Our dealers keep asking for a small two-jaw parallel gripper for rotary index tables, where nobody wants air or cables on the moving part. So it's a purely mechanical one. It has to hold the part by itself, even with the machine dead, and open when something at the station presses on it along its centre line. Figure on 1,000 a year. The dealers also service them, so the jaws and their guide should come off without disturbing the rest, and they need to be able to take up wear. No shake at the fingers, please.

It carries parts up to 0.17 kg by friction alone. Assume a coefficient of 0.2 and a safety factor of four. I want at least 10 mm of total opening travel, and at least 14 mm between the fingers when closed, because customers bolt on their own tips: two M4 screws per finger, 10.5 mm apart, with the grip as far out as the outer screw. Parts sometimes sit off centre, so one finger may take everything. The stations can give 4 mm of push and 200 N to open it, and some keep pressing with up to 300 N once it's open. The customer's striker has an M8 thread. Up to 150 cycles a minute, indoors, dry, no chips or coolant.

Neighbours on the table limit it to 55 mm wide with the jaws open, 35 mm thick and 135 mm long, and 500 g. Existing brackets bolt to either broad side with two M5 screws 31 mm apart and two 4 mm dowels 30 mm apart, the dowels 6.5 mm nearer the fingers. Others hold it from the pusher's end, with two M5 screws in opposite corners of a 33 x 18 mm rectangle. Some customers will want to add ordinary magnetic cylinder switches, the kind that slide into a keyhole groove 5 mm wide at the mouth and 6.5 mm inside.

**Design reasoning**

**What the part and the pusher ask**

Two friction faces carry the part, so each jaw needs 0.17 × 9.81 × 4 / (2 × 0.2) = 17 N, at any opening. The push may be 4 mm long and each jaw must move 5 mm, so the drive has to multiply travel. That divides force, and the closing force inside must be well above 34 N. Three other cases set the strength: 300 N on the rod at the open end, the whole closing force on one finger, and the tilting moment of a grip far below the guide.

**Holding with the machine dead**

A locking toggle would hold without power, but only at one width, and the parts vary over 10 mm. A compression spring grips at every width. I use 2 mm wire, 17 mm outside, 5.5 active coils, 37.5 mm free and 26 mm fitted. Its rate is 81,500 × 2⁴ / (8 × 15³ × 5.5) = 8.8 N/mm, so it gives about 100 N closed and 130 N open. The corrected wire stress runs from about 570 to 740 MPa, moderate for music wire that cycles all day.

**3.3 mm of push, 5.5 mm of jaw**

A wedge on the rod would have few pieces. For this ratio its face lies 59° from the rod, and with friction of 0.15 that face alone cuts the closed grip from 30 to about 21 N a jaw, before the guide takes its share.

Two bell cranks lose less. Their pivots stand 7.8 mm each side of the rod, and the jaw pins run on a line 13 mm below the pivots. Both slots of a lever are radial and square to each other, so the ratio stays at 13 / 7.8 through the stroke. Each jaw gets 100 / 2 × 7.8 / 13 = 30 N closed. Pivot friction takes about 58 × 0.15 × 2 = 17 N mm of the 390 N mm on each lever. I estimate 24 N at the jaw after all friction.

If one finger takes everything at full opening, it sees 130 × 7.8 / 13 = 78 N. The 3 mm rod pin then presses on a lever arm only 1.8 mm thick at about 1,330 MPa. Soft steel would dent, so the levers are case-hardened 16MnCr5 with ground slots, on hardened pins.

**Fingers that pull 22.5 mm below their guide**

The outer tip screw lies 22.5 mm below the guide's centre line. In a plain slide with the same 16.1 mm jaw base, the end reactions stand about 10.7 mm apart. With friction of 0.15 the grip G follows from G = 30 − 0.3 × (30 × 4 + 22.5 G) / 10.7, which gives 16 N. That misses the target before the levers lose anything, and a plain slide needs clearance, which is shake.

So each jaw runs on two rows of crossed rollers, six of 2 x 1.8 mm in a row, in bought strips between ground V tracks. An M3 screw across the middle draws the front rail onto the rollers. At 0.05 N m it pulls 0.05 / (0.2 × 0.003), about 80 N, or about 10 N a roller. With 78 N on one finger I estimate 130 N on the worst roller, about 2,000 MPa, and 220 N spreading the rails. Jaws and rails are therefore case-hardened too. Each rail screw, tightened to 2 N m, clamps with about 3.3 kN and holds some 400 N by friction.

The cages travel half as far as the jaws and could creep. A bent plate under each jaw stops them at both ends. It is 0.8 mm stainless 420, hardened to 45 HRC. Its tabs stand 17.2 mm apart: 14 mm of cage, 2.75 mm of relative travel and 0.45 mm to spare.

**Where the extra push goes**

The rod must not pass 300 N into the levers. A collar on it lands on a steel sleeve inside the spring, and the sleeve stands on the body. Its end ring has 26 mm² left after the chamfer, so 300 N makes about 11 MPa. Closed with no part, the same collar rests against the cover.

The collar and the hexagon head are both too big for the 10 mm bush in the cover, so the rod is split. A 7 mm pilot and an M6 thread join the halves and clamp the collar between them. Both halves are stainless 303, turned and ground, in two lined bushes with centres 41 mm apart. Flats on the fork, 8.4 mm across in a keyway of 8.6 mm, stop the rod from turning. The head stands 6 mm above the cover's boss, so 2.7 mm remains when open.

**Body, cover and switches**

The switch grooves are undercut and run parallel to the rod, which suits an extruded 6063-T6 profile, sawn and milled. A casting would still need every bore, seat and thread cut. The spring chamber is 25 mm across in a 30 mm body, which leaves 2.5 mm at the broad faces. The side mounting threads lie further out and below its floor, in solid metal. The cover is milled 6061-T6, with the end mounting threads in its two full-height corners.

A ring magnet, 24 x 20 x 3 mm, goes round the spring on the collar's skirt and works the switches. The gripper itself has no cables or hoses. Sleeve, collar, rod, levers, jaws and rails are milled or turned from bar, and the stop plates are laser-cut and bent. At 1,000 a year that avoids moulds and press tools.

**Going together, and coming apart**

Sleeve and spring drop into the body. The rod, with collar and cover on it, is built on the bench and lowered onto the free spring, where the cover stands 11.5 mm high. The M5 screws reach 13.5 mm below it, so they catch before they carry load and draw the spring down evenly.

The levers slide in through the ends of their slot. Their pivot pins are held by the heads of small screws beside them. The guide is stacked on the back rail, tied by the preload screw and offered up to two dowels as one unit, the jaw pins entering flared lever slots. Four screws release it again. To take up wear, a dealer eases the front rail's screws, resets the preload screw and tightens them.

**Check against the brief**

- Grip, 17 N a jaw: estimated 24 N closed, where the spring is weakest. To be confirmed by measurement.
- Travel and gap: met, 11 mm in total against 10 mm, and 16 mm closed against 14 mm.
- Push: the stroke is met, 3.3 mm of the 4 mm allowed. The spring needs 130 N, about 160 N if a fifth is lost to friction; to be tested against 200 N.
- 300 N on the open stop: met, and the levers are outside that path. The collar is stressed most where the M6 joint clamps it: (1,670 + 300) / 23.4 mm² is about 84 MPa, and 6061-T6 yields near 240 MPa.
- All the grip on one finger: about 15 MPa in the finger, which is small for 16MnCr5. Roller life is to be worked out from the strip's load rating, then tested.
- 150 cycles a minute, and no shake: to be tested.
- Size: met, 49.4 mm wide open, 30 mm thick and 121 mm long, against 55, 35 and 135 mm.
- Mass: estimated 410 g against 500 g.
- Brackets, tips and striker: met, with the given patterns and threads: M5 at 31 mm and 4 mm dowels at 30 mm on the sides, M5 at 33 x 18 mm on the end, M4 at 10.5 mm, and M8.
- Switches: grooves provided. The magnet moves only 3.3 mm, so setting them is to be tested.
- Service and wear: met by the removable guide and its preload screw.

Weak spots, of which I accept all but the creeping cage:
- The guide has no seal, so it suits only dry, clean stations.
- Long customer tips load the rollers steeply; the figures here hold only for a grip no further out than the outer tip screw.
- If a cage creeps on wide parts, its end roller can pass the rail's end at full opening. It stays in its cage, and closing fully resets it, but wide parts prevent that, and a roller off its track carries none of the tilting moment. This stays open: the rails must grow from 42 to about 48 mm before release.
- The striker must be tightened against a second spanner on the hexagon, not against the keyway.

design.py (build123d, millimetres) builds the pieces and their assembly, and ends with product, the parts list, where each made piece names the folder of its shop programs.

FILE: design.py
"""Parallel two-jaw gripper on crossed rollers. A spring closes it; a push on the rod opens it through two bell cranks."""

import math

from build123d import *


# ISO metric coarse threads and drilled holes
PITCH = {2: 0.4, 2.5: 0.45, 3: 0.5, 4: 0.7, 5: 0.8, 6: 1.0, 8: 1.25}
TAP_DRILL = {2: 1.6, 2.5: 2.05, 3: 2.5, 4: 3.3, 5: 4.2, 6: 5.0, 8: 6.8}
DRILL_POINT = 118
TAP_ROOM = 2  # pitches of drilled hole under a blind thread
REAM_STOCK, REAM_ROOM = 0.2, 0.6  # on the diameter; drilled length under a reamer
PRESS = 0.02  # a pressed pin's hole is reamed so much under size
LEAD_IN = 0.3
EDGE = 0.2  # chamfer on the rims of body, cover and rails, and on the mounting threads

# Rails
RAIL_Z = 19.5
RAIL_H = 13
RAIL_W = 7.5
FRONT_RAIL_CORNER = 1
BACK_RAIL_CORNER = 2
RAIL_SCREW = 3
RAIL_SCREW_L = 16
RAIL_SCREW_X = 15
RAIL_SCREW_HOLE = 3.4  # a rail can be set 0.2 each way
RAIL_SINK_D, RAIL_SINK_DEPTH = 5.9, 3.5
RAIL_THREAD_DEPTH = 7.5
DOWEL_D, DOWEL_L, DOWEL_IN_BODY = 2.5, 14, 6
BACK_DOWEL_X, BACK_DOWEL_HOLE = 9, 2.57
PRELOAD_MOUTH, PRELOAD_SUNK = 3.6, 0.5  # where the preload screw's tip ends in the front rail
PRELOAD_SCREW_L, PRELOAD_ENTRY = 25, 2  # of the rail screws' size; its thread starts behind the hard track
EAR_WAY_L, EAR_WAY_DEPTH, EAR_WAY_H, EAR_WAY_R = 15, 0.4, 4.9, 5.5  # for the stop plates' ears

# Body; heights are above its underside
BODY_W, BODY_T, BODY_H = 42, 30, 60
BODY_CORNER = 1
GROOVE_D, GROOVE_X, GROOVE_MOUTH, GROOVE_LIP = 6.5, 18, 5, 0.5  # keyhole for a cylinder switch
CHANNEL_W, CHANNEL_H = 15.5, 7
SLOT_W, SLOT_H = 7, 19.5
BORE_D, BORE_DEPTH = 25, 33
SLEEVE_SEAT_D = 17.5  # centres the stop sleeve, and leaves the vent open beside it
ROD_ROOM_D, ROD_ROOM_DEPTH = 11, 44
KEYWAY_W, KEYWAY_L, KEYWAY_R = 8.6, 12, 3.2  # keeps the rod from turning
VENT_D, VENT_X = 3, 8.4
MOUNT_THREAD, MOUNT_X, MOUNT_H = 5, 15.5, 21.8  # M5 to ISO 261
MOUNT_DEPTH = 7.5
LOCATOR_D, LOCATOR_X, LOCATOR_H, LOCATOR_EDGE = 4, 15, 15.3, 0.1  # H7, for ISO 8734 dowels
LOCATOR_DEPTH = 5
PIVOT_D, PIVOT_X, PIVOT_H = 4, 7.8, 10.5
PIVOT_L = 24
KEEPER_SCREW, KEEPER_X, KEEPER_H = 3, 5.6, 14.2
KEEPER_SINK_D, KEEPER_SINK_DEPTH = 6.4, 2.4
KEEPER_TURNS = (-10, 45)
KEEPER_SCREW_L, KEEPER_THREAD_DEPTH = 5, 6

# Cover
COVER_H, COVER_LEDGE, COVER_CORNER = 8, 2.5, 0.5
COVER_SCREW, COVER_SCREW_X, COVER_SCREW_Y = 5, 16.5, 9
COVER_SCREW_L, COVER_SCREW_HOLE, COVER_THREAD_DEPTH = 16, 5.5, 15  # they take hold while the spring is still free
COVER_RELIEF_R = 5
BOSS_D, BOSS_H, BOSS_BLEND = 21, 1, 0.5
SPIGOT_D, SPIGOT_H = BORE_D - 0.04, 1.5
BUSH_BORE, BUSH_D, BUSH_L, BUSH_SUNK = 10, 12, 6, 1  # wrapped bush to ISO 3547
BUSH_OVERSIZE = 0.04

# Rod
ROD_D = BUSH_BORE - 0.04
HEX_AF, HEX_H, HEX_Z, HEX_TURN, HEX_BEVEL = 17, 13.5, 107.5, 11, 30
HEX_CROWN_D = 16.5
HEX_THREAD = 8  # M8 to ISO 261, for a striker
HEX_THREAD_DEPTH = 8.5
UNDERCUT_D, UNDERCUT_W = 9.6, 0.8  # run-out for the grinding wheel under the head
ROD_THREAD, ROD_STUD_L, ROD_STUD_NECK, ROD_THREAD_DEPTH = 6, 9, 4.6, 12.5
RELIEF_W = 2
PILOT_BORE, PILOT_PLAY, PILOT_DEPTH, PILOT_ENTRY = 7, 0.03, 2.5, 2
FORK_AF, FORK_GAP, FORK_L, FORK_NOSE = 6, 4.4, 9.5, 3.2  # open, its floor is 2 clear of the levers
KEY_AF, KEY_L, KEY_LEAD_IN = KEYWAY_W - 0.2, 11.5, 1
PIN_D, DRIVE_PIN_L, JAW_PIN_L = 3, 8, 12

# Spring, collar and stop sleeve: 100 N closed, 130 N open
SPRING_WIRE, SPRING_D, SPRING_COILS, SPRING_FREE, SPRING_FITTED = 2, 17, 5.5, 37.5, 26
SPRING_GUIDE_D = 12.6
COLLAR_D, COLLAR_CUP_D, COLLAR_CUP_DEPTH = BORE_D - 0.5, SPRING_D + 0.6, 11
MAGNET_D, MAGNET_BORE, MAGNET_H, GLUE_PLAY = 24, 20, 3, 0.2  # 10 mT in the switch grooves
MAGNET_DROP = 7.5  # under the spring's end: its middle runs 15 to 18.3 from the grooves' end
SLEEVE_BORE, SLEEVE_FLANGE_D, SLEEVE_FLANGE = 10.5, SLEEVE_SEAT_D - 0.2, 1

# Levers
JAW_STROKE = 5.5
LEVER_ARM = 13  # pivot to the line of the jaw pins
LEVER_W, LEVER_T, LEVER_THIN, LEVER_HUB_L = 7, 3.2, 1.8, 6.7
LEVER_HORN, LEVER_TIP_R, LEVER_ROOT_R = 1.6, 1, 1.6
LEVER_PLAY, LEVER_SLOT_SPARE = 0.03, 0.6
FLARE_L, FLARE_W = 1.3, 0.5  # leads the jaw's pin into the long arm as the guide is offered up

# Jaws; x is measured from the gripper's middle, with the jaws closed
JAW_GAP = 16
FINGER_T, FINGER_W = 7.5, 10
FINGER_THREAD, FINGER_HOLES_Z, FINGER_MOUTH = 4, (3.5, 14), 5  # M4 to ISO 261
BASE_OUTER, BASE_Z, BASE_TOP = 18.1, 22, 31.5
BASE_TOP_EDGE = 0.5
BASE_INNER = 2  # clears the preload screw
BASE_EDGE = 1  # clears the stop plate's bends
LUG_L, LUG_TOP = 7.5, 33.2
JAW_ROOT_R, FINGER_ROOT_R = 0.5, 1
JAW_SLOT_W, JAW_SLOT_Y = 4, -1.7
JAW_SLOT_Z = 27.3
JAW_PRESS, JAW_HOLE_BAND = 0.03, 0.02  # the pin's hole is reamed before the quench and gauged after it
PLATE_T, PLATE_W, PLATE_TOP = 0.8, 14.4, 30.7
PLATE_BEND_R = 1.5 * PLATE_T  # the tightest bend that this steel takes
PLATE_GAP = 4.4  # between the outer tabs
PLATE_NOTCH = 1.4  # how far that gap runs on under the jaw
PLATE_END_PLAY = 0.3  # to the jaw, for the scatter of the bend
NOSE_L, NOSE_TIP = 0.6, 0.3  # reaches across the cage into the rail's V
EAR_X, EAR_TOP, EAR_L = 1.2, 24.1, 0.4  # the inner tab ends under the preload screw
PLATE_PLAY = 1.2  # round the finger and its root
PLATE_PILOT_H, PLATE_PILOT_PLAY = 0.4, 0.15  # the step at the finger's root that fills the width of the plate's window
PLATE_SCREW, PLATE_SCREW_L, PLATE_SCREW_X, PLATE_SCREW_HOLE = 2.5, 5, 5.2, 2.7  # up into the jaw's base

# Crossed rollers
ROLLER_D, ROLLER_L, ROLLER_PITCH, ROLLERS_A_ROW = 2, 1.8, 2.3, 6
TRACK_GAP = 0.6  # between jaw and rail
TRACK_RELIEF_W, TRACK_RELIEF_DEPTH = 0.5, 1.2  # run-out for the grinding wheel
CAGE_L, CAGE_H, CAGE_T, CAGE_SPINE, CAGE_PLAY = 14, 6, 0.4, 1.7, 0.04

# What follows from these
BODY_Z = RAIL_Z + RAIL_H
COVER_Z = BODY_Z + BODY_H
FLOOR_Z = COVER_Z - BORE_DEPTH
PIVOT_Z = BODY_Z + PIVOT_H
RAIL_Y = (BODY_T - RAIL_W) / 2
TRACK_Z = RAIL_Z + RAIL_H / 2
TRACK_Y = BODY_T / 2 - RAIL_W - TRACK_GAP / 2
TRACK_DIAGONAL = ROLLER_D / math.sqrt(2)  # from a roller's middle to the root of a V
BASE_W = 2 * TRACK_Y - TRACK_GAP
BASE_L = BASE_OUTER - BASE_INNER
BASE_X = (BASE_OUTER + BASE_INNER) / 2
FINGER_X = (JAW_GAP + FINGER_T) / 2
PRELOAD_SINK_DEPTH = BODY_T - PRELOAD_SUNK - PRELOAD_SCREW_L
PLATE_L = BASE_OUTER + PLATE_END_PLAY - EAR_X
PLATE_X = EAR_X + PLATE_L / 2
PLATE_Z = BASE_Z - PLATE_T
PLATE_PILOT_L = FINGER_T + PLATE_PLAY - 2 * PLATE_END_PLAY
PLATE_PILOT_W = FINGER_W + PLATE_PLAY - PLATE_PILOT_PLAY
FINGER_L = BASE_Z - PLATE_PILOT_H
EAR_Z = BASE_Z + PLATE_BEND_R
NOSE = [(0, -NOSE_TIP / 2 - NOSE_L), (NOSE_L, -NOSE_TIP / 2), (NOSE_L, NOSE_TIP / 2), (0, NOSE_TIP / 2 + NOSE_L)]
CAGE_X = PLATE_X + JAW_STROKE / 4
ROD_STROKE = JAW_STROKE * PIVOT_X / LEVER_ARM
LEVER_SWING = math.degrees(math.atan(JAW_STROKE / 2 / LEVER_ARM))  # to each side of upright
SHORT_ARM_L = math.hypot(PIVOT_X, ROD_STROKE / 2) + LEVER_HORN
LONG_ARM_L = math.hypot(LEVER_ARM, JAW_STROKE / 2) + LEVER_HORN
JAW_PIN_X, JAW_PIN_Z = PIVOT_X - JAW_STROKE / 2, PIVOT_Z - LEVER_ARM
DRIVE_PIN_Z = PIVOT_Z + ROD_STROKE / 2
FORK_Z = DRIVE_PIN_Z - FORK_NOSE
SPRING_Z = FLOOR_Z + SLEEVE_FLANGE
COLLAR_Z = SPRING_Z + SPRING_FITTED
PUSH_ROD_Z = COVER_Z - SPIGOT_H
COLLAR_H = PUSH_ROD_Z - COLLAR_Z
SLEEVE_H = COLLAR_Z - ROD_STROKE - FLOOR_Z
FORK_ROD_L = COLLAR_Z - FORK_Z
PILOT_L = COLLAR_H + PILOT_ENTRY
PUSH_ROD_L = HEX_Z - PUSH_ROD_Z
SIDES = (-1, 1)
COVER_SCREWS = [(s * COVER_SCREW_X, -s * COVER_SCREW_Y) for s in SIDES]
COVER_MOUNTS = [(s * COVER_SCREW_X, s * COVER_SCREW_Y) for s in SIDES]
RAIL_SCREWS = [(sx * RAIL_SCREW_X, sy * RAIL_Y) for sy in SIDES for sx in SIDES]
DOWELS = [(s * BACK_DOWEL_X, RAIL_Y) for s in SIDES]
ROLLER_SEATS = [((k - (ROLLERS_A_ROW - 1) / 2) * ROLLER_PITCH, 45 * (-1) ** k) for k in range(ROLLERS_A_ROW)]  # place and tilt
ON_FLOOR = (Align.CENTER, Align.CENTER, Align.MIN)


def turned(*points):
    """A solid of revolution about Z, from the corners (diameter, z) of its half section."""
    with BuildPart() as piece:
        with BuildSketch(Plane.XZ):
            with BuildLine():
                Polyline([(d / 2, z) for d, z in points], close=True)
            make_face()
        revolve(axis=Axis.Z)
    return piece.part


def point_length(d):
    return d / 2 / math.tan(math.radians(DRILL_POINT / 2))


def drill_depth(thread, depth):
    return depth + TAP_ROOM * PITCH[thread]


def tapped_hole(thread, depth):
    """A blind thread down from z = 0, with the tap drill's hole under it."""
    core, floor = TAP_DRILL[thread], drill_depth(thread, depth)
    return turned((0, 0), (thread, 0), (thread, -depth), (core, -depth), (core, -floor), (0, -floor - point_length(core)))


def ream_drill(d):
    return round(d - REAM_STOCK, 1)


def dowel_hole(d, depth, mouth=LEAD_IN):
    """A blind reamed hole down from z = 0, with the drill's hole under it."""
    core, floor = ream_drill(d), depth + REAM_ROOM
    return turned((0, 0), (d + 2 * mouth, 0), (d, -mouth), (d, -depth), (core, -depth), (core, -floor), (0, -floor - point_length(core)))


def through_hole(d, length, mouth=LEAD_IN):
    """A hole centred on the origin, with both mouths chamfered."""
    h, wide = length / 2, d + 2 * mouth
    return turned((0, -h), (wide, -h), (d, mouth - h), (d, h - mouth), (wide, h), (0, h))


def stud(thread, neck, foot, length):
    """The half section of a threaded stud on a shoulder: relief, thread and chamfered tip."""
    tip, edge = foot + length, (thread - neck) / 2
    return [(neck, foot), (neck, foot + RELIEF_W), (thread, foot + RELIEF_W), (thread, tip - edge), (neck, tip), (0, tip)]


def body_section():
    """The extruded profile, with a switch groove in each narrow face."""
    with BuildSketch() as section:
        RectangleRounded(BODY_W, BODY_T, BODY_CORNER)
        with Locations([(s * GROOVE_X, 0) for s in SIDES]):
            Circle(GROOVE_D / 2, mode=Mode.SUBTRACT)
        with Locations([(s * BODY_W / 2, 0) for s in SIDES]):
            Rectangle(BODY_W - 2 * GROOVE_X, GROOVE_MOUTH, mode=Mode.SUBTRACT)
        lips = [v for v in section.vertices() if math.isclose(abs(v.X), BODY_W / 2) and abs(v.Y) < GROOVE_MOUTH]
        fillet(lips, GROOVE_LIP)
    return section.sketch


def make_body():
    with BuildPart() as body:
        with BuildSketch():
            RectangleRounded(BODY_W, BODY_T, BODY_CORNER)
        extrude(amount=BODY_H)
        chamfer(body.edges().filter_by(Plane.XY), EDGE)
        extrude(body_section(), BODY_H, mode=Mode.INTERSECT)
        # channel over the jaws, slot for the levers, keyway for the rod
        Box(BODY_W, CHANNEL_W, CHANNEL_H, align=ON_FLOOR, mode=Mode.SUBTRACT)
        Box(BODY_W, SLOT_W, SLOT_H, align=ON_FLOOR, mode=Mode.SUBTRACT)
        with BuildSketch():
            RectangleRounded(KEYWAY_L, KEYWAY_W, KEYWAY_R)
        extrude(amount=SLOT_H, mode=Mode.SUBTRACT)
        # spring chamber, bush seat, way for the rod and vent
        floor, room = BODY_H - BORE_DEPTH, BODY_H - ROD_ROOM_DEPTH
        chamber = turned((0, BODY_H), (BORE_D + 2 * LEAD_IN, BODY_H), (BORE_D, BODY_H - LEAD_IN),
                         (BORE_D, floor + SLEEVE_FLANGE), (SLEEVE_SEAT_D, floor + SLEEVE_FLANGE), (SLEEVE_SEAT_D, floor),
                         (BUSH_D + 2 * LEAD_IN, floor), (BUSH_D, floor - LEAD_IN), (BUSH_D, floor - BUSH_L),
                         (ROD_ROOM_D, floor - BUSH_L), (ROD_ROOM_D, room), (0, room - point_length(ROD_ROOM_D)))
        add(chamber, mode=Mode.SUBTRACT)
        with Locations((VENT_X, 0)):
            Cylinder(VENT_D / 2, floor + SLEEVE_FLANGE, align=ON_FLOOR, mode=Mode.SUBTRACT)
        with Locations([(x, y, BODY_H) for x, y in COVER_SCREWS]):
            add(tapped_hole(COVER_SCREW, COVER_THREAD_DEPTH), mode=Mode.SUBTRACT)
        # the rails' screws and dowels
        with Locations([Location((x, y, 0), (180, 0, 0)) for x, y in RAIL_SCREWS]):
            add(tapped_hole(RAIL_SCREW, RAIL_THREAD_DEPTH), mode=Mode.SUBTRACT)
        with Locations([Location((x, y, 0), (180, 0, 0)) for x, y in DOWELS]):
            add(dowel_hole(DOWEL_D - PRESS, DOWEL_IN_BODY), mode=Mode.SUBTRACT)
        # both broad faces are alike
        for way in SIDES:
            face = Plane((0, way * BODY_T / 2, 0), x_dir=(-way, 0, 0), z_dir=(0, way, 0))
            with Locations(face):
                with Locations([(s * MOUNT_X, MOUNT_H) for s in SIDES]):
                    add(tapped_hole(MOUNT_THREAD, MOUNT_DEPTH), mode=Mode.SUBTRACT)
                    CounterSinkHole(MOUNT_THREAD / 2, MOUNT_THREAD / 2 + EDGE, MOUNT_DEPTH, 90)
                with Locations([(s * LOCATOR_X, LOCATOR_H) for s in SIDES]):
                    add(dowel_hole(LOCATOR_D, LOCATOR_DEPTH, LOCATOR_EDGE), mode=Mode.SUBTRACT)
                with Locations([(s * KEEPER_X, KEEPER_H, -KEEPER_SINK_DEPTH) for s in SIDES]):
                    Cylinder(KEEPER_SINK_D / 2, KEEPER_SINK_DEPTH, align=ON_FLOOR, mode=Mode.SUBTRACT)
                    add(tapped_hole(KEEPER_SCREW, KEEPER_THREAD_DEPTH), mode=Mode.SUBTRACT)
        with Locations([(s * PIVOT_X, 0, PIVOT_H) for s in SIDES]):
            Cylinder(PIVOT_D / 2, BODY_T, rotation=(90, 0, 0), mode=Mode.SUBTRACT)
    return body.part


def make_cover():
    with BuildPart() as cover:
        with BuildSketch():
            RectangleRounded(BODY_W, BODY_T, COVER_CORNER)
        extrude(amount=COVER_H)
        chamfer(cover.edges().group_by(Axis.Z)[-1], EDGE)
        # two corners are relieved for the screws' heads
        r = COVER_RELIEF_R
        with BuildSketch(Plane.XY.offset(COVER_LEDGE)):
            with Locations([(x + math.copysign(r, x), y + math.copysign(r, y)) for x, y in COVER_SCREWS]):
                RectangleRounded(4 * r, 4 * r, r)
        extrude(amount=COVER_H, mode=Mode.SUBTRACT)
        with Locations((0, 0, COVER_H)):
            Cylinder(BOSS_D / 2, BOSS_H, align=ON_FLOOR)
        fillet(cover.edges().group_by(Axis.Z)[-1], BOSS_BLEND)
        with Locations((0, 0, -SPIGOT_H)):
            Cylinder(SPIGOT_D / 2, SPIGOT_H, align=ON_FLOOR)
        Hole(BUSH_D / 2)
        rims = cover.edges().group_by(Axis.Z)
        chamfer([*rims[0], rims[-1].sort_by(SortBy.RADIUS)[0]], LEAD_IN)
        with Locations(COVER_SCREWS):
            Hole(COVER_SCREW_HOLE / 2)
        with Locations([(x, y, COVER_H) for x, y in COVER_MOUNTS]):
            CounterSinkHole(MOUNT_THREAD / 2, MOUNT_THREAD / 2 + EDGE, counter_sink_angle=90)
    return cover.part


def make_push_rod():
    """Shank and hexagon head in one piece: the head has no room for a joint beside the striker's thread."""
    c, neck, top = LEAD_IN, PUSH_ROD_L - UNDERCUT_W, PUSH_ROD_L + HEX_H
    with BuildPart() as rod:
        add(turned((0, PILOT_DEPTH), (PILOT_BORE, PILOT_DEPTH), (PILOT_BORE, c), (PILOT_BORE + 2 * c, 0), (ROD_D - 2 * c, 0),
                   (ROD_D, c), (ROD_D, neck), (UNDERCUT_D, neck), (UNDERCUT_D, PUSH_ROD_L), (0, PUSH_ROD_L)))
        with BuildSketch(Plane.XY.offset(PUSH_ROD_L)):
            RegularPolygon(HEX_AF / 2, 6, major_radius=False)
        extrude(amount=HEX_H)
        drop = HEX_CROWN_D / 2 * math.tan(math.radians(HEX_BEVEL))
        add(turned((HEX_CROWN_D, top), (2 * HEX_CROWN_D, top), (2 * HEX_CROWN_D, top - drop)), mode=Mode.SUBTRACT)
        with Locations((0, 0, top)):
            add(tapped_hole(HEX_THREAD, HEX_THREAD_DEPTH), mode=Mode.SUBTRACT)
            CounterSinkHole(HEX_THREAD / 2, HEX_THREAD / 2 + c, HEX_THREAD_DEPTH, 90)
        add(tapped_hole(ROD_THREAD, ROD_THREAD_DEPTH), rotation=(180, 0, 0), mode=Mode.SUBTRACT)
    return rod.part


def make_fork_rod():
    c, pilot, pilot_top = LEAD_IN, PILOT_BORE - PILOT_PLAY, FORK_ROD_L + PILOT_L
    with BuildPart() as rod:
        add(turned((0, 0), (ROD_D - 2 * KEY_LEAD_IN, 0), (ROD_D, KEY_LEAD_IN), (ROD_D, FORK_ROD_L - c), (ROD_D - 2 * c, FORK_ROD_L),
                   (pilot, FORK_ROD_L), (pilot, pilot_top - c), (pilot - 2 * c, pilot_top),
                   *stud(ROD_THREAD, ROD_STUD_NECK, pilot_top, ROD_STUD_L)))
        # two flats run in the body's keyway, two clear the levers' hubs
        with BuildSketch():
            Circle(ROD_D)
            Rectangle(FORK_AF, KEY_AF, mode=Mode.SUBTRACT)
        extrude(amount=KEY_L, mode=Mode.SUBTRACT)
        Box(ROD_D, FORK_GAP, FORK_L, align=ON_FLOOR, mode=Mode.SUBTRACT)
        with Locations(Location((0, KEY_AF / 2, FORK_NOSE), (-90, 0, 0))):
            CounterSinkHole((PIN_D - PRESS) / 2, PIN_D / 2 + c, counter_sink_angle=90)
    return rod.part


def make_spring_collar():
    """A cup over the spring's end. Its skirt carries the magnet, near the switch grooves and far from their end."""
    with BuildPart() as collar:
        with Locations((0, 0, -MAGNET_DROP)):
            Cylinder(COLLAR_D / 2, MAGNET_DROP + COLLAR_H, align=ON_FLOOR)
        with Locations((0, 0, -COLLAR_CUP_DEPTH)):
            Cylinder((MAGNET_BORE - GLUE_PLAY) / 2, COLLAR_CUP_DEPTH, align=ON_FLOOR)
            Cylinder(COLLAR_CUP_D / 2, COLLAR_CUP_DEPTH, align=ON_FLOOR, mode=Mode.SUBTRACT)
        rims = collar.edges().group_by(Axis.Z)
        chamfer(rims[0] + rims[-1], LEAD_IN)
        with Locations((0, 0, COLLAR_H / 2)):
            add(through_hole(PILOT_BORE, COLLAR_H), mode=Mode.SUBTRACT)
    return collar.part


def make_stop_sleeve():
    """Seats and guides the spring, and stops the collar when the jaws are open."""
    with BuildPart() as sleeve:
        Cylinder(SLEEVE_FLANGE_D / 2, SLEEVE_FLANGE, align=ON_FLOOR)
        Cylinder(SPRING_GUIDE_D / 2, SLEEVE_H, align=ON_FLOOR)
        rims = sleeve.edges().group_by(Axis.Z)
        chamfer(rims[0] + rims[-1], LEAD_IN)
        Hole(SLEEVE_BORE / 2)
    return sleeve.part


def make_ring(outer, bore, height, edge=0):
    with BuildPart() as ring:
        Cylinder(outer / 2, height, align=ON_FLOOR)
        Hole(bore / 2)
        if edge:
            chamfer(ring.edges().filter_by(GeomType.CIRCLE), edge)
    return ring.part


def make_spring():
    return make_ring(SPRING_D, SPRING_D - 2 * SPRING_WIRE, SPRING_FITTED)


def make_lever():
    """A bell crank about Z: the short arm along +X takes the rod's pin, the long arm along +Y the jaw's."""
    r, slot = LEVER_W / 2, PIN_D + LEVER_PLAY
    with BuildPart() as lever:
        with BuildSketch() as outline:
            Polygon((-r, -r), (SHORT_ARM_L, -r), (SHORT_ARM_L, r), (r, r), (r, LONG_ARM_L), (-r, LONG_ARM_L), align=None)
            fillet(outline.vertices().group_by(Axis.X)[-1] + outline.vertices().group_by(Axis.Y)[-1], LEVER_TIP_R)
            fillet(outline.vertices().sort_by_distance((r, r, 0))[0], LEVER_ROOT_R)
            fillet(outline.vertices().sort_by_distance((-r, -r, 0))[0], r)
            SlotCenterPoint((SHORT_ARM_L, 0), (PIVOT_X - LEVER_SLOT_SPARE, 0), slot, mode=Mode.SUBTRACT)
            SlotCenterPoint((0, LONG_ARM_L), (0, LEVER_ARM - LEVER_SLOT_SPARE), slot, mode=Mode.SUBTRACT)
            chamfer([v for v in outline.vertices().group_by(Axis.X)[-1] if math.isclose(abs(v.Y), slot / 2)], LEAD_IN)
            mouth, throat = slot / 2 + FLARE_W, LONG_ARM_L - FLARE_L
            Polygon((slot / 2, throat), (mouth, LONG_ARM_L), (-mouth, LONG_ARM_L), (-slot / 2, throat), align=None, mode=Mode.SUBTRACT)
        extrude(amount=LEVER_T)
        Cylinder(r, LEVER_HUB_L, align=ON_FLOOR)
        # the short arm is thinned to share the fork with the other lever's
        with Locations((r, 0)):
            Box(SHORT_ARM_L, 2 * LONG_ARM_L, LEVER_T - LEVER_THIN, align=(Align.MIN, Align.CENTER, Align.MIN), mode=Mode.SUBTRACT)
        with Locations((0, 0, LEVER_HUB_L / 2)):
            add(through_hole(PIVOT_D + LEVER_PLAY, LEVER_HUB_L), mode=Mode.SUBTRACT)
    return lever.part


def track_section():
    """The room of one row of rollers: two facing 90 degree Vs, each with a grinding relief at its root."""
    with BuildSketch() as section:
        Rectangle(ROLLER_D, ROLLER_D, rotation=45)
        Rectangle(TRACK_GAP + 2 * TRACK_RELIEF_DEPTH, TRACK_RELIEF_W)
    return section.sketch


def finger_on_pilot():
    """The finger's root is blended into a low pilot, which leads the stop plate on and keeps it square between the rails."""
    with BuildPart() as finger:
        with BuildSketch() as section:
            Rectangle(FINGER_T, FINGER_W)
            chamfer(section.vertices(), LEAD_IN)
        extrude(amount=FINGER_L)
        with Locations((0, 0, FINGER_L)):
            Box(BASE_L, BASE_W, PLATE_PILOT_H, align=ON_FLOOR)
        underside = finger.faces().filter_by(Axis.Z).sort_by(Axis.Z)[1]
        fillet(underside.inner_wires()[0].edges(), FINGER_ROOT_R)
        with BuildSketch() as pilot:
            Rectangle(PLATE_PILOT_L, PLATE_PILOT_W)
            chamfer(pilot.vertices(), LEAD_IN)
        extrude(amount=BASE_Z, mode=Mode.INTERSECT)
    return finger.part


def make_jaw():
    """The left jaw; the right one is the same piece, turned half round."""
    with BuildPart() as jaw:
        with Locations((-BASE_X, 0, BASE_Z)):
            Box(BASE_L, BASE_W, BASE_TOP - BASE_Z, align=ON_FLOOR)
        chamfer(jaw.edges().filter_by(Axis.Y).group_by(Axis.Z)[0], BASE_EDGE)
        chamfer(jaw.edges().filter_by(Axis.Y).group_by(Axis.Z)[-1].sort_by(Axis.X)[0], BASE_TOP_EDGE)
        with Locations((-BASE_INNER - LUG_L / 2, 0, BASE_TOP)):
            Box(LUG_L, BASE_W, LUG_TOP - BASE_TOP, align=ON_FLOOR)
        with Locations((-FINGER_X, 0)):
            add(finger_on_pilot())
        lug_root = jaw.edges().filter_by(Axis.Y).sort_by_distance((-BASE_INNER - LUG_L, 0, BASE_TOP))[0]
        fillet(lug_root, JAW_ROOT_R)
        # slot for the lever, and both tracks
        with BuildSketch(Plane.YZ):
            with Locations((JAW_SLOT_Y, JAW_SLOT_Z)):
                RectangleRounded(JAW_SLOT_W, LUG_TOP, JAW_ROOT_R, align=(Align.CENTER, Align.MIN))
            with Locations([(s * TRACK_Y, TRACK_Z) for s in SIDES]):
                add(track_section())
        extrude(amount=-BASE_OUTER, mode=Mode.SUBTRACT)
        with Locations((-JAW_PIN_X, 0, JAW_PIN_Z)):
            add(through_hole(PIN_D - JAW_PRESS, BASE_W), rotation=(90, 0, 0), mode=Mode.SUBTRACT)
        with Locations([(-FINGER_X, 0, z) for z in FINGER_HOLES_Z]):
            add(through_hole(FINGER_THREAD, FINGER_T, (FINGER_MOUTH - FINGER_THREAD) / 2), rotation=(0, 90, 0), mode=Mode.SUBTRACT)
        with Locations((-PLATE_SCREW_X, JAW_SLOT_Y)):
            Hole(PLATE_SCREW / 2)
    return jaw.part


def make_stop_plate():
    """Screwed under the jaw's base. The noses of its outer tabs and the ears of its inner one stop the cages."""
    height = PLATE_TOP - PLATE_Z
    with BuildPart() as plate:
        with BuildSketch(Plane.XZ) as section:
            Rectangle(PLATE_L + 2 * PLATE_T, height, align=(Align.CENTER, Align.MIN))
            with Locations((0, PLATE_T)):
                Rectangle(PLATE_L, height, align=(Align.CENTER, Align.MIN), mode=Mode.SUBTRACT)
            fillet(section.vertices().group_by(Axis.Y)[1], PLATE_BEND_R)
            fillet(section.vertices().group_by(Axis.Y)[0], PLATE_BEND_R + PLATE_T)
            with Locations((0, EAR_TOP - PLATE_Z)):
                Rectangle(PLATE_L, height, align=(Align.MIN, Align.MIN), mode=Mode.SUBTRACT)
        extrude(amount=PLATE_W / 2, both=True)
        with BuildSketch(Plane.YZ.offset(-PLATE_L / 2)):
            with Locations((0, TRACK_Z - PLATE_Z)), PolarLocations(PLATE_W / 2, 2):
                Polygon(*NOSE, align=None)
        extrude(amount=-PLATE_T)
        with Locations(((PLATE_L + PLATE_T) / 2, 0, EAR_Z - PLATE_Z)):
            Box(PLATE_T, PLATE_W + 2 * EAR_L, EAR_TOP - EAR_Z, align=ON_FLOOR)
        with BuildSketch():
            with Locations((-PLATE_L / 2, JAW_SLOT_Y)):
                Rectangle(2 * PLATE_NOTCH, PLATE_GAP)
            with Locations((PLATE_X - FINGER_X, 0)):
                Rectangle(FINGER_T + PLATE_PLAY, FINGER_W + PLATE_PLAY)
            with Locations((PLATE_X - PLATE_SCREW_X, JAW_SLOT_Y)):
                Circle(PLATE_SCREW_HOLE / 2)
        extrude(amount=height, mode=Mode.SUBTRACT)
    return plate.part


def rail_blank(corner):
    """A rail with its track toward +Y, the way for the stop plates' ears, and its two screw holes."""
    with BuildPart() as rail:
        with BuildSketch() as plan:
            Rectangle(BODY_W, RAIL_W)
            chamfer(plan.vertices().group_by(Axis.Y)[0], corner)
        extrude(amount=RAIL_H)
        chamfer(rail.edges().group_by(Axis.Z)[0], EDGE)
        with BuildSketch(Plane.YZ):
            with Locations(((RAIL_W + TRACK_GAP) / 2, RAIL_H / 2)):
                add(track_section())
        extrude(amount=BODY_W, both=True, mode=Mode.SUBTRACT)
        with BuildSketch():
            with Locations((0, RAIL_W / 2 - EAR_WAY_DEPTH + EAR_WAY_R)):
                SlotCenterToCenter(EAR_WAY_L, 2 * EAR_WAY_R)
        extrude(amount=EAR_WAY_H, mode=Mode.SUBTRACT)
        with Locations([Location((s * RAIL_SCREW_X, 0, 0), (180, 0, 0)) for s in SIDES]):
            CounterBoreHole(RAIL_SCREW_HOLE / 2, RAIL_SINK_D / 2, RAIL_SINK_DEPTH)
    return rail.part


def make_front_rail():
    """The rail that is set. The preload screw draws it onto the rollers, and ties it to the back rail against their spreading force."""
    with BuildPart() as rail:
        add(rail_blank(FRONT_RAIL_CORNER))
        with Locations(Location((0, -RAIL_W / 2, RAIL_H / 2), (90, 0, 0))):
            CounterSinkHole(RAIL_SCREW / 2, PRELOAD_MOUTH / 2, counter_sink_angle=90)
        with Locations(Location((0, RAIL_W / 2, RAIL_H / 2), (-90, 0, 0))):
            Hole(RAIL_SCREW_HOLE / 2, PRELOAD_ENTRY)
    return rail.part


def make_back_rail():
    """The datum rail, on two dowels. It seats the head of the preload screw."""
    with BuildPart() as rail:
        add(rail_blank(BACK_RAIL_CORNER))
        with Locations([(s * BACK_DOWEL_X, 0, RAIL_H / 2) for s in SIDES]):
            add(through_hole(BACK_DOWEL_HOLE, RAIL_H), mode=Mode.SUBTRACT)
        with Locations(Location((0, -RAIL_W / 2, RAIL_H / 2), (90, 0, 0))):
            CounterBoreHole(RAIL_SCREW_HOLE / 2, RAIL_SINK_D / 2, PRELOAD_SINK_DEPTH)
    return rail.part


# Bought parts


def make_cage():
    """The cage of a roller strip. Its spine cups each roller from both sides, and its web laps over the roller's ends."""
    with BuildPart() as cage:
        with BuildSketch(Plane.YZ):
            Rectangle(CAGE_T, CAGE_H)
            Rectangle(CAGE_SPINE, CAGE_SPINE, rotation=45)
        extrude(amount=CAGE_L / 2, both=True)
        with Locations([Location((x, 0, 0), (tilt, 0, 0)) for x, tilt in ROLLER_SEATS]):
            Cylinder((ROLLER_D + CAGE_PLAY) / 2, ROLLER_L + CAGE_PLAY, mode=Mode.SUBTRACT)
    return cage.part


def make_mirrored_cage():
    """A jaw's two rows mirror each other, so that the end rollers of both take the moment of the grip."""
    with BuildPart() as cage:
        add(make_cage())
        mirror(about=Plane.XZ, mode=Mode.REPLACE)
    return cage.part


def make_roller():
    with BuildPart() as roller:
        Cylinder(ROLLER_D / 2, ROLLER_L)
        chamfer(roller.edges().filter_by(GeomType.CIRCLE), ROLLER_D / 20)
    return roller.part


def make_pin(d, length):
    with BuildPart() as pin:
        Cylinder(d / 2, length, align=ON_FLOOR)
        chamfer(pin.edges().filter_by(GeomType.CIRCLE), d / 10)
    return pin.part


def shank(d, length):
    return [(0, -length), (0.76 * d, -length), (d, 0.12 * d - length), (d, 0)]


def make_cap_screw(d, length):
    head, key = {3: (5.5, 2.5), 5: (8.5, 4)}[d]  # ISO 4762
    with BuildPart() as screw:
        add(turned(*shank(d, length), (head, 0), (head, 0.9 * d), (head - 0.2 * d, d), (0, d)))
        with BuildSketch(Plane.XY.offset(d)):
            RegularPolygon(key / 2, 6, major_radius=False)
        extrude(amount=-0.55 * d, mode=Mode.SUBTRACT)
    return screw.part


def make_pan_screw(d, length):
    head, height = {3: (5.6, 2.4)}[d]  # ISO 7045
    with BuildPart() as screw:
        add(turned(*shank(d, length), (head, 0), (head, height), (0, height)))
        fillet(screw.edges().filter_by(GeomType.CIRCLE).sort_by(Axis.Z)[-1], 0.55 * height)
        for plane in (Plane.XZ, Plane.YZ):
            with BuildSketch(plane):
                Polygon((-d / 2, height), (-d / 8, height / 3), (d / 8, height / 3), (d / 2, height), align=None)
            extrude(amount=d / 10, both=True, mode=Mode.SUBTRACT)
    return screw.part


def make_button_screw(d, length):
    head, rim, height, crown, key = {2.5: (4.7, 0.2, 1.4, 1.9, 1.5)}[d]  # ISO 7380
    with BuildPart() as screw:
        with BuildSketch(Plane.XZ):
            with BuildLine():
                Polyline((crown / 2, height), (0, height), *[(across / 2, z) for across, z in shank(d, length)], (head / 2, 0), (head / 2, rim))
                RadiusArc((crown / 2, height), (head / 2, rim), 0.6 * head)
            make_face()
        revolve(axis=Axis.Z)
        with BuildSketch(Plane.XY.offset(height)):
            RegularPolygon(key / 2, 6, major_radius=False)
        extrude(amount=-0.4 * d, mode=Mode.SUBTRACT)
    return screw.part


def copies(name, last, first=1):
    return [f"{name}-{n}" for n in range(first, last + 1)]


def thread(d, start, end, male=False):
    return {"male": male, "d": d, "pitch": PITCH[d], "from": [0, 0, start], "to": [0, 0, end]}

if __name__ == "__main__":
    lever, jaw, stop_plate = make_lever(), make_jaw(), make_stop_plate()
    cage, mirrored_cage, roller = make_cage(), make_mirrored_cage(), make_roller()
    bush = make_ring(BUSH_D + BUSH_OVERSIZE, BUSH_BORE, BUSH_L, LEAD_IN)
    pivot_pin, jaw_pin, dowel = make_pin(PIVOT_D, PIVOT_L), make_pin(PIN_D, JAW_PIN_L), make_pin(DOWEL_D, DOWEL_L)
    cover_screw, rail_screw = make_cap_screw(COVER_SCREW, COVER_SCREW_L), make_cap_screw(RAIL_SCREW, RAIL_SCREW_L)
    keeper_screw, plate_screw = make_pan_screw(KEEPER_SCREW, KEEPER_SCREW_L), make_button_screw(PLATE_SCREW, PLATE_SCREW_L)

    halves = [Rot(0, 0, 0), Rot(0, 0, 180)]  # left and right, or front and back
    row_at = {s: Pos(-CAGE_X, s * TRACK_Y, TRACK_Z) for s in SIDES}
    seats = [half * row_at[s] * Location((x, 0, 0), (s * tilt, 0, 0)) for half in halves for s in SIDES for x, tilt in ROLLER_SEATS]
    on_pivot = Pos(-PIVOT_X, -LEVER_HUB_L / 2, PIVOT_Z) * Rot(0, -LEVER_SWING, 0) * Rot(-90, 0, 0)
    keepers = [Location((s * KEEPER_X, KEEPER_SINK_DEPTH - BODY_T / 2, BODY_Z + KEEPER_H), (90, 0, turn))
               for s, turn in zip(SIDES, KEEPER_TURNS)]
    under_plate = Location((-PLATE_SCREW_X, JAW_SLOT_Y, PLATE_Z), (180, 0, 0))

    assembly = Compound(children=[
        Location((0, 0, BODY_Z)) * make_body(),  # Body-1
        Location((0, 0, COVER_Z)) * make_cover(),  # Cover-1
        *[Location((x, y, COVER_Z + COVER_LEDGE)) * cover_screw for x, y in COVER_SCREWS],  # Cover screw
        *[Location((0, 0, top - BUSH_L)) * bush for top in (FLOOR_Z, COVER_Z + COVER_H + BOSS_H - BUSH_SUNK)],  # Rod bush
        Location((0, 0, FLOOR_Z)) * make_stop_sleeve(),  # Stop sleeve-1
        Location((0, 0, SPRING_Z)) * make_spring(),  # Spring-1
        Location((0, 0, FORK_Z)) * make_fork_rod(),  # Fork rod-1
        Location((0, DRIVE_PIN_L / 2, DRIVE_PIN_Z), (90, 0, 0)) * make_pin(PIN_D, DRIVE_PIN_L),  # Drive pin-1
        Location((0, 0, COLLAR_Z)) * make_spring_collar(),  # Spring collar-1
        Location((0, 0, COLLAR_Z - MAGNET_DROP - MAGNET_H)) * make_ring(MAGNET_D, MAGNET_BORE, MAGNET_H),  # Ring magnet-1
        Location((0, 0, PUSH_ROD_Z), (0, 0, HEX_TURN)) * make_push_rod(),  # Push rod-1
        *[half * on_pivot * lever for half in halves],  # Lever
        *[half * Location((-PIVOT_X, PIVOT_L / 2, PIVOT_Z), (90, 0, 0)) * pivot_pin for half in halves],  # Pivot pin
        *[half * place * keeper_screw for half in halves for place in keepers],  # Retaining screw
        *[half * jaw for half in halves],  # Jaw
        *[half * Location((-JAW_PIN_X, JAW_PIN_L / 2, JAW_PIN_Z), (90, 0, 0)) * jaw_pin for half in halves],  # Jaw pin
        *[half * Location((-PLATE_X, 0, PLATE_Z)) * stop_plate for half in halves],  # Stop plate
        *[half * under_plate * plate_screw for half in halves],  # Plate screw
        *[half * row_at[1] * cage for half in halves],  # Cage
        *[half * row_at[-1] * mirrored_cage for half in halves],  # Mirrored cage
        *[seat * roller for seat in seats],  # Roller
        Location((0, -RAIL_Y, RAIL_Z)) * make_front_rail(),  # Front rail-1
        Location((0, RAIL_Y, RAIL_Z), (0, 0, 180)) * make_back_rail(),  # Back rail-1
        *[Location((x, y, RAIL_Z + RAIL_SINK_DEPTH), (180, 0, 0)) * rail_screw for x, y in RAIL_SCREWS],  # Rail screw
        *[Location((x, y, BODY_Z + DOWEL_IN_BODY - DOWEL_L)) * dowel for x, y in DOWELS],  # Rail dowel
        Location((0, BODY_T / 2 - PRELOAD_SINK_DEPTH, TRACK_Z), (-90, 0, 0)) * make_cap_screw(RAIL_SCREW, PRELOAD_SCREW_L),  # Preload screw-1
    ])

    lean_x, lean_z = math.sin(math.radians(LEVER_SWING)), math.cos(math.radians(LEVER_SWING))
    hands = [(1, "left", -1), (2, "right", 1)]  # copy, name, side
    cages = [("Mirrored cage-1", "left front", 1, "left", -1, -1), ("Cage-1", "left back", 1, "left", -1, 1),
             ("Mirrored cage-2", "right back", 2, "right", 1, 1), ("Cage-2", "right front", 2, "right", 1, -1)]  # copy, name, its jaw, side in x and in y
    row_of = {k: copies("Roller", (i + 1) * ROLLERS_A_ROW, i * ROLLERS_A_ROW + 1) for i, (k, *_) in enumerate(cages)}
    turning = {name: name.lower().replace("-", " ") for names in row_of.values() for name in names}  # each roller's body and joint
    rail_at = {1: "Back rail-1", -1: "Front rail-1"}
    case_steel, stainless = "case-hardening steel 16MnCr5", "stainless steel 303"
    roller_strip = f"crossed-roller strip, {ROLLERS_A_ROW} hardened rollers {ROLLER_D} x {ROLLER_L} captive in an acetal cage, in left and right pairs"
    greased = {"lubricant": "lithium soap EP grease, NLGI 2"}

    def hard_pin(d, length):
        return {"bought": f"hardened dowel pin ISO 8734 {d} m6 x {length}, type A, 60 HRC", "material": "bearing steel 100Cr6",
                "finish": "steel", "grams": round(math.pi / 4 * d**2 * length * 0.00785, 2)}

    def stop_face(*at):
        """A face in the chain of sizes that sets the ends of the stroke."""
        return {"at": at, "place": 0.05}

    def lay_strips(side):
        return [{"put": [k, *row_of[k]], "from": [0, -1, 0], "travel": 15, **greased} for k, *_, way in cages if way == side]

    product = {
        "name": "Parallel two-jaw gripper, spring-closed, opened by a push rod",
        "yearly": 1000,
        "pieces": {
            "Body": {"folder": "body", "material": "aluminium 6063-T6", "finish": "anodised aluminium"},
            "Cover": {"folder": "cover", "material": "aluminium 6061-T6", "finish": "anodised aluminium"},
            "Push rod": {"folder": "push_rod", "material": stainless, "finish": "stainless steel",
                         "threads": [thread(ROD_THREAD, PILOT_DEPTH, ROD_THREAD_DEPTH),
                                     thread(HEX_THREAD, PUSH_ROD_L + HEX_H, PUSH_ROD_L + HEX_H - HEX_THREAD_DEPTH)]},
            "Fork rod": {"folder": "fork_rod", "material": stainless, "finish": "stainless steel",
                         "threads": [thread(ROD_THREAD, FORK_ROD_L + PILOT_L + RELIEF_W, FORK_ROD_L + PILOT_L + ROD_STUD_L, male=True)]},
            "Spring collar": {"folder": "spring_collar", "material": "aluminium 6061-T6", "finish": "aluminium"},
            "Stop sleeve": {"folder": "stop_sleeve", "material": stainless, "finish": "stainless steel"},
            "Spring": {"folder": "spring", "material": "spring steel", "finish": "steel"},
            "Lever": {"folder": "lever", "material": case_steel, "finish": "blackened steel"},
            "Jaw": {"folder": "jaw", "material": case_steel, "finish": "blackened steel"},
            "Front rail": {"folder": "front_rail", "material": case_steel, "finish": "blackened steel"},
            "Back rail": {"folder": "back_rail", "material": case_steel, "finish": "blackened steel"},
            "Stop plate": {"folder": "stop_plate", "material": "stainless steel 420", "finish": "stainless steel"},
            "Cage": {"bought": roller_strip, "material": "acetal (POM)", "finish": "black plastic", "grams": 0.05},
            "Mirrored cage": {"bought": roller_strip, "material": "acetal (POM)", "finish": "white plastic", "grams": 0.05},
            "Roller": {"bought": roller_strip, "material": "bearing steel 100Cr6", "finish": "steel", "grams": 0.044},
            "Rod bush": {"bought": f"wrapped plain bush ISO 3547, PTFE-lined, {BUSH_BORE} x {BUSH_D} x {BUSH_L}",
                         "material": "bronze", "finish": "dark grey plastic", "grams": 1.5},
            "Ring magnet": {"bought": f"bonded NdFeB ring magnet {MAGNET_D} x {MAGNET_BORE} x {MAGNET_H}, Br 0.65 T, magnetised axially",
                            "material": "bonded NdFeB", "finish": "dark grey plastic", "grams": 2.5},
            "Pivot pin": hard_pin(PIVOT_D, PIVOT_L),
            "Drive pin": hard_pin(PIN_D, DRIVE_PIN_L),
            "Jaw pin": hard_pin(PIN_D, JAW_PIN_L),
            "Rail dowel": {"bought": f"ISO2338 {DOWEL_D}x{DOWEL_L}"},
            "Cover screw": {"bought": f"ISO4762 M{COVER_SCREW}x{COVER_SCREW_L}", "finish": "blackened steel"},
            "Rail screw": {"bought": f"ISO4762 M{RAIL_SCREW}x{RAIL_SCREW_L}", "finish": "blackened steel"},
            "Retaining screw": {"bought": f"ISO7045 M{KEEPER_SCREW}x{KEEPER_SCREW_L}", "finish": "stainless steel"},
            "Plate screw": {"bought": f"ISO7380 M{PLATE_SCREW}x{PLATE_SCREW_L}", "finish": "stainless steel"},
            "Preload screw": {"bought": f"ISO4762 M{RAIL_SCREW}x{PRELOAD_SCREW_L}", "finish": "blackened steel"},
        },
        "bodies": {
            "frame": ["Body-1"],
            "rod": ["Fork rod-1", "Drive pin-1", "Spring collar-1", "Ring magnet-1", "Push rod-1"],
            **{f"{hand} lever": [f"Lever-{n}"] for n, hand, s in hands},
            **{f"{hand} jaw": [f"Jaw-{n}", f"Jaw pin-{n}", f"Stop plate-{n}", f"Plate screw-{n}"] for n, hand, s in hands},
            **{f"{row} cage": [k] for k, row, *_ in cages},
            **{turning[name]: [name] for name in turning},
        },
        "joins": [
            ["Rod bush-1", "Body-1", "press"],
            ["Rod bush-2", "Cover-1", "press"],
            ["Drive pin-1", "Fork rod-1", "press"],
            ["Ring magnet-1", "Spring collar-1", "glue"],
            *[[f"Jaw pin-{n}", f"Jaw-{n}", "press"] for n, hand, s in hands],
            *[[pin, "Body-1", "press"] for pin in copies("Rail dowel", 2)],
        ],
        "joints": [
            {"name": "push", "type": "slide", "on": "frame", "moves": "rod", "at": [0, 0, COVER_Z], "axis": [0, 0, -1], "range": [0, ROD_STROKE]},
            *[{"name": f"{hand} lever", "type": "hinge", "on": "frame", "moves": f"{hand} lever", "at": [s * PIVOT_X, 0, PIVOT_Z],
               "axis": [0, -s, 0], "range": [0, 2 * LEVER_SWING]} for n, hand, s in hands],
            *[{"name": f"{hand} jaw", "type": "slide", "on": "frame", "moves": f"{hand} jaw", "at": [s * BASE_X, 0, TRACK_Z],
               "axis": [s, 0, 0], "range": [0, JAW_STROKE]} for n, hand, s in hands],
            *[{"name": f"{row} cage", "type": "slide", "on": "frame", "moves": f"{row} cage", "at": [s * CAGE_X, way * TRACK_Y, TRACK_Z],
               "axis": [s, 0, 0], "range": [0, JAW_STROKE / 2]} for k, row, n, hand, s, way in cages],
            *[{"name": turning[name], "type": "hinge", "on": f"{row} cage", "moves": turning[name],
               "at": [s * (CAGE_X - x), way * TRACK_Y, TRACK_Z],
               "axis": [0, -s * math.sin(math.radians(tilt)), way * s * math.cos(math.radians(tilt))]}
              for k, row, n, hand, s, way in cages for name, (x, tilt) in zip(row_of[k], ROLLER_SEATS)],
        ],
        "stops": [
            {"joint": "push", "at": 0, "between": ["Spring collar-1", "Cover-1"]},
            {"joint": "push", "at": ROD_STROKE, "between": ["Spring collar-1", "Stop sleeve-1"]},
        ],
        "loops": [
            *[{"between": [f"{hand} lever", "rod"], "type": "slot", "at": [0, 0, DRIVE_PIN_Z], "axis": [0, 1, 0],
               "along": [-s * lean_z, 0, lean_x]} for n, hand, s in hands],
            *[{"between": [f"{hand} lever", f"{hand} jaw"], "type": "slot", "at": [s * JAW_PIN_X, -s * JAW_SLOT_Y, JAW_PIN_Z], "axis": [0, 1, 0],
               "along": [-s * lean_x, 0, -lean_z]} for n, hand, s in hands],
        ],
        # Rolling between jaw and rail, the rollers carry their cages half as far as the jaw goes.
        "couples": [
            *[{"follows": turning[name], "drive": f"{hand} jaw", "ratio": math.degrees(1 / ROLLER_D), "between": [name, f"Jaw-{n}"],
               "friction": True, "planet": True} for k, row, n, hand, s, way in cages for name in row_of[k]],
            *[{"follows": f"{row} cage", "drive": f"{hand} jaw", "ratio": 0.5, "between": [row_of[k][0], rail_at[way]],
               "friction": True, "planet": True} for k, row, n, hand, s, way in cages],
        ],
        "springs": [{"copy": "Spring-1", "from": ["frame", [0, 0, SPRING_Z]], "to": ["rod", [0, 0, SPRING_Z + SPRING_FITTED]]}],
        # It is sold with no motor, cylinder or wiring: a cam or cylinder of the host machine presses the hexagon head.
        "tools": [{"on": "Jaw-1", "at": [-JAW_GAP / 2, 0, sum(FINGER_HOLES_Z) / 2], "payload_kg": 0.17}],
        "order": [
            {"put": ["Body-1"]},
            {"put": ["Rod bush-1"], "from": [0, 0, 1], "travel": 45},
            {"put": copies("Rail dowel", 2), "from": [0, 0, -1], "travel": 12},
            {"put": ["Stop sleeve-1"], "from": [0, 0, 1], "travel": 48, **greased},
            {"put": ["Spring-1"], "from": [0, 0, 1], "travel": 48},
            # the rod is built on the bench, with the cover on it and no spring behind it
            {"group": "collar", "steps": [{"put": ["Spring collar-1"]}, {"put": ["Ring magnet-1"], "from": [0, 0, -1], "travel": 8}]},
            {"group": "cover", "steps": [{"put": ["Cover-1"]}, {"put": ["Rod bush-2"], "from": [0, 0, 1], "travel": 12}]},
            {"group": "rod", "steps": [
                {"put": ["Fork rod-1"]},
                {"put": ["Drive pin-1"], "from": [0, 1, 0], "travel": 15},
                {"put": ["@collar"], "from": [0, 0, 1], "travel": 30},
                {"put": ["@cover"], "from": [0, 0, 1], "travel": 15},
                # tightened to 2 N m by its hexagon, against the flats of the fork
                {"put": ["Push rod-1"], "from": [0, 0, 1], "travel": 15}]},
            # it stands on the free spring, guided by the lower bush, flats along the slot; the two screws draw it home evenly
            {"put": ["@rod"], "from": [0, 0, 1], "travel": 60, **greased},
            {"put": copies("Cover screw", 2), "from": [0, 0, 1], "travel": 35},
            # each lever comes in through its end of the slot, with grease in its bore and both slots
            *[{"put": [f"Lever-{n}"], "from": [s * lean_z, 0, -lean_x], "travel": 30, **greased} for n, hand, s in hands],
            {"put": copies("Retaining screw", 4, 3), "from": [0, 1, 0], "travel": 12},
            {"put": copies("Pivot pin", 2), "from": [0, -1, 0], "travel": 32, **greased},
            {"put": copies("Retaining screw", 2), "from": [0, -1, 0], "travel": 12},
            *[{"group": f"{hand} jaw", "steps": [
                {"put": [f"Jaw-{n}"]},
                {"put": [f"Jaw pin-{n}"], "from": [0, -s, 0], "travel": 18},
                {"put": [f"Stop plate-{n}"], "from": [0, 0, -1], "travel": 35},
                {"put": [f"Plate screw-{n}"], "from": [0, 0, -1], "travel": 30}]} for n, hand, s in hands],
            # the guide is stacked on the back rail, which lies track up; the preload screw makes it one unit
            {"group": "guide", "steps": [
                {"put": ["Back rail-1"]},
                *lay_strips(1),
                *[{"put": [f"@{hand} jaw"], "from": [0, -1, 0], "travel": 20} for n, hand, s in hands],
                *lay_strips(-1),
                {"put": ["Front rail-1"], "from": [0, -1, 0], "travel": 15},
                # 0.05 N m gives 80 N across the rails, 10 N a roller
                {"put": ["Preload screw-1"], "from": [0, 1, 0], "travel": 32}]},
            # it goes onto the dowels, and comes off for service, as that unit
            {"put": ["@guide"], "from": [0, 0, -1], "travel": 20},
            # class 12.9 at 2 N m on dry seats, the back rail first
            {"put": copies("Rail screw", 4, 3), "from": [0, 0, -1], "travel": 42},
            {"put": copies("Rail screw", 2), "from": [0, 0, -1], "travel": 42},
        ],
        "show": [
            {"move": {"push": ROD_STROKE}, "seconds": 1.5},
            {"move": {"push": 0}, "seconds": 1.5},
            {"move": {"push": ROD_STROKE}, "seconds": 1.5},
            {"move": {"push": 0}, "seconds": 1.5},
        ],
        "stands": False,
        "mounted": ["Body-1"],
        "tolerances": {
            "Body": {"general": "ISO 2768-mK", "datums": [[RAIL_SCREW_X / 2, -RAIL_Y, 0], [0, 0, BODY_H - BORE_DEPTH / 2], [0, -BODY_T / 2, BODY_H / 2]],
                     "features": [{"at": [0, 0, BODY_H - BORE_DEPTH / 2], "size": "H7"},
                                  {"at": [0, 0, BODY_H - BORE_DEPTH - BUSH_L / 2], "size": "H7"},
                                  *[{"at": [x, y, DOWEL_IN_BODY / 2], "size": "H7", "position": 0.03} for x, y in DOWELS],
                                  *[{"at": [s * PIVOT_X, -BODY_T / 4, PIVOT_H], "size": "H7", "position": 0.1} for s in SIDES],
                                  stop_face(RAIL_SCREW_X, RAIL_Y, BODY_H), stop_face(0, (BUSH_D + SLEEVE_SEAT_D) / 4, BODY_H - BORE_DEPTH)]},
            "Cover": {"general": "ISO 2768-mK", "datums": [[(BORE_D + BODY_W) / 4, 0, 0]],
                      "features": [stop_face((BUSH_D + SPIGOT_D) / 4, 0, -SPIGOT_H)]},
            "Stop sleeve": {"general": "ISO 2768-mK", "datums": [[SPRING_GUIDE_D / 2, 0, 0]],
                            "features": [stop_face((SLEEVE_BORE + SPRING_GUIDE_D) / 4, 0, SLEEVE_H)]},
            "Spring collar": {"general": "ISO 2768-fH", "datums": [[ROD_D / 2, 0, 0]], "features": [stop_face(ROD_D / 2, 0, COLLAR_H)]},
            "Fork rod": {"general": "ISO 2768-fH", "datums": [[(PILOT_BORE + ROD_D) / 4, 0, FORK_ROD_L]],
                         "features": [{"at": [0, (FORK_GAP + KEY_AF) / 4, FORK_NOSE], "size": "H7", "position": 0.1}]},
            "Jaw": {"general": "ISO 2768-mK",
                    "datums": [[-FINGER_X, (PLATE_PILOT_W + BASE_W) / 4, BASE_Z], [-JAW_GAP / 2, 0, FINGER_L / 2], [-FINGER_X, -FINGER_W / 2, FINGER_L / 2]],
                    "features": [*[{"at": [-JAW_PIN_X, JAW_SLOT_Y + s * JAW_SLOT_W, JAW_PIN_Z], "size": [0, JAW_HOLE_BAND]} for s in SIDES],
                                 *[{"at": [-FINGER_X, s * PLATE_PILOT_W / 2, BASE_Z - PLATE_PILOT_H / 2], "place": 0.025} for s in SIDES]]},
            "Back rail": {"general": "ISO 2768-fH", "datums": [[0, 0, RAIL_H], [0, RAIL_W / 2, 3 * RAIL_H / 4]],
                          "features": [{"at": [s * BACK_DOWEL_X, 0, RAIL_H / 2], "size": "H9", "position": 0.03} for s in SIDES]},
        },
        "spec": {
            "size": [BODY_W, BODY_T, HEX_Z + HEX_H],
            "grams": 410,
            "mates": [["Body-1", f"M{MOUNT_THREAD}"], ["Push rod-1", f"M{HEX_THREAD}"], ["Jaw-1", f"M{FINGER_THREAD}"]],
            # the least grip that is asked of it; the spring gives about 24 N a jaw after friction
            "work": [{"drive": "push", "by": "spring", "out": f"{hand} jaw", "travel": JAW_STROKE, "newtons": 17} for n, hand, s in hands],
            # the pusher's overtravel on the open stop, and the whole spring on one finger when the work lies off centre
            "loads": [{"on": "Push rod-1", "newtons": 300, "way": [0, 0, -1]},
                      *[{"on": f"Jaw-{n}", "newtons": 78, "way": [s, 0, 0], "at": [s * JAW_GAP / 2, 0, FINGER_HOLES_Z[0]]} for n, hand, s in hands]],
        },
    }
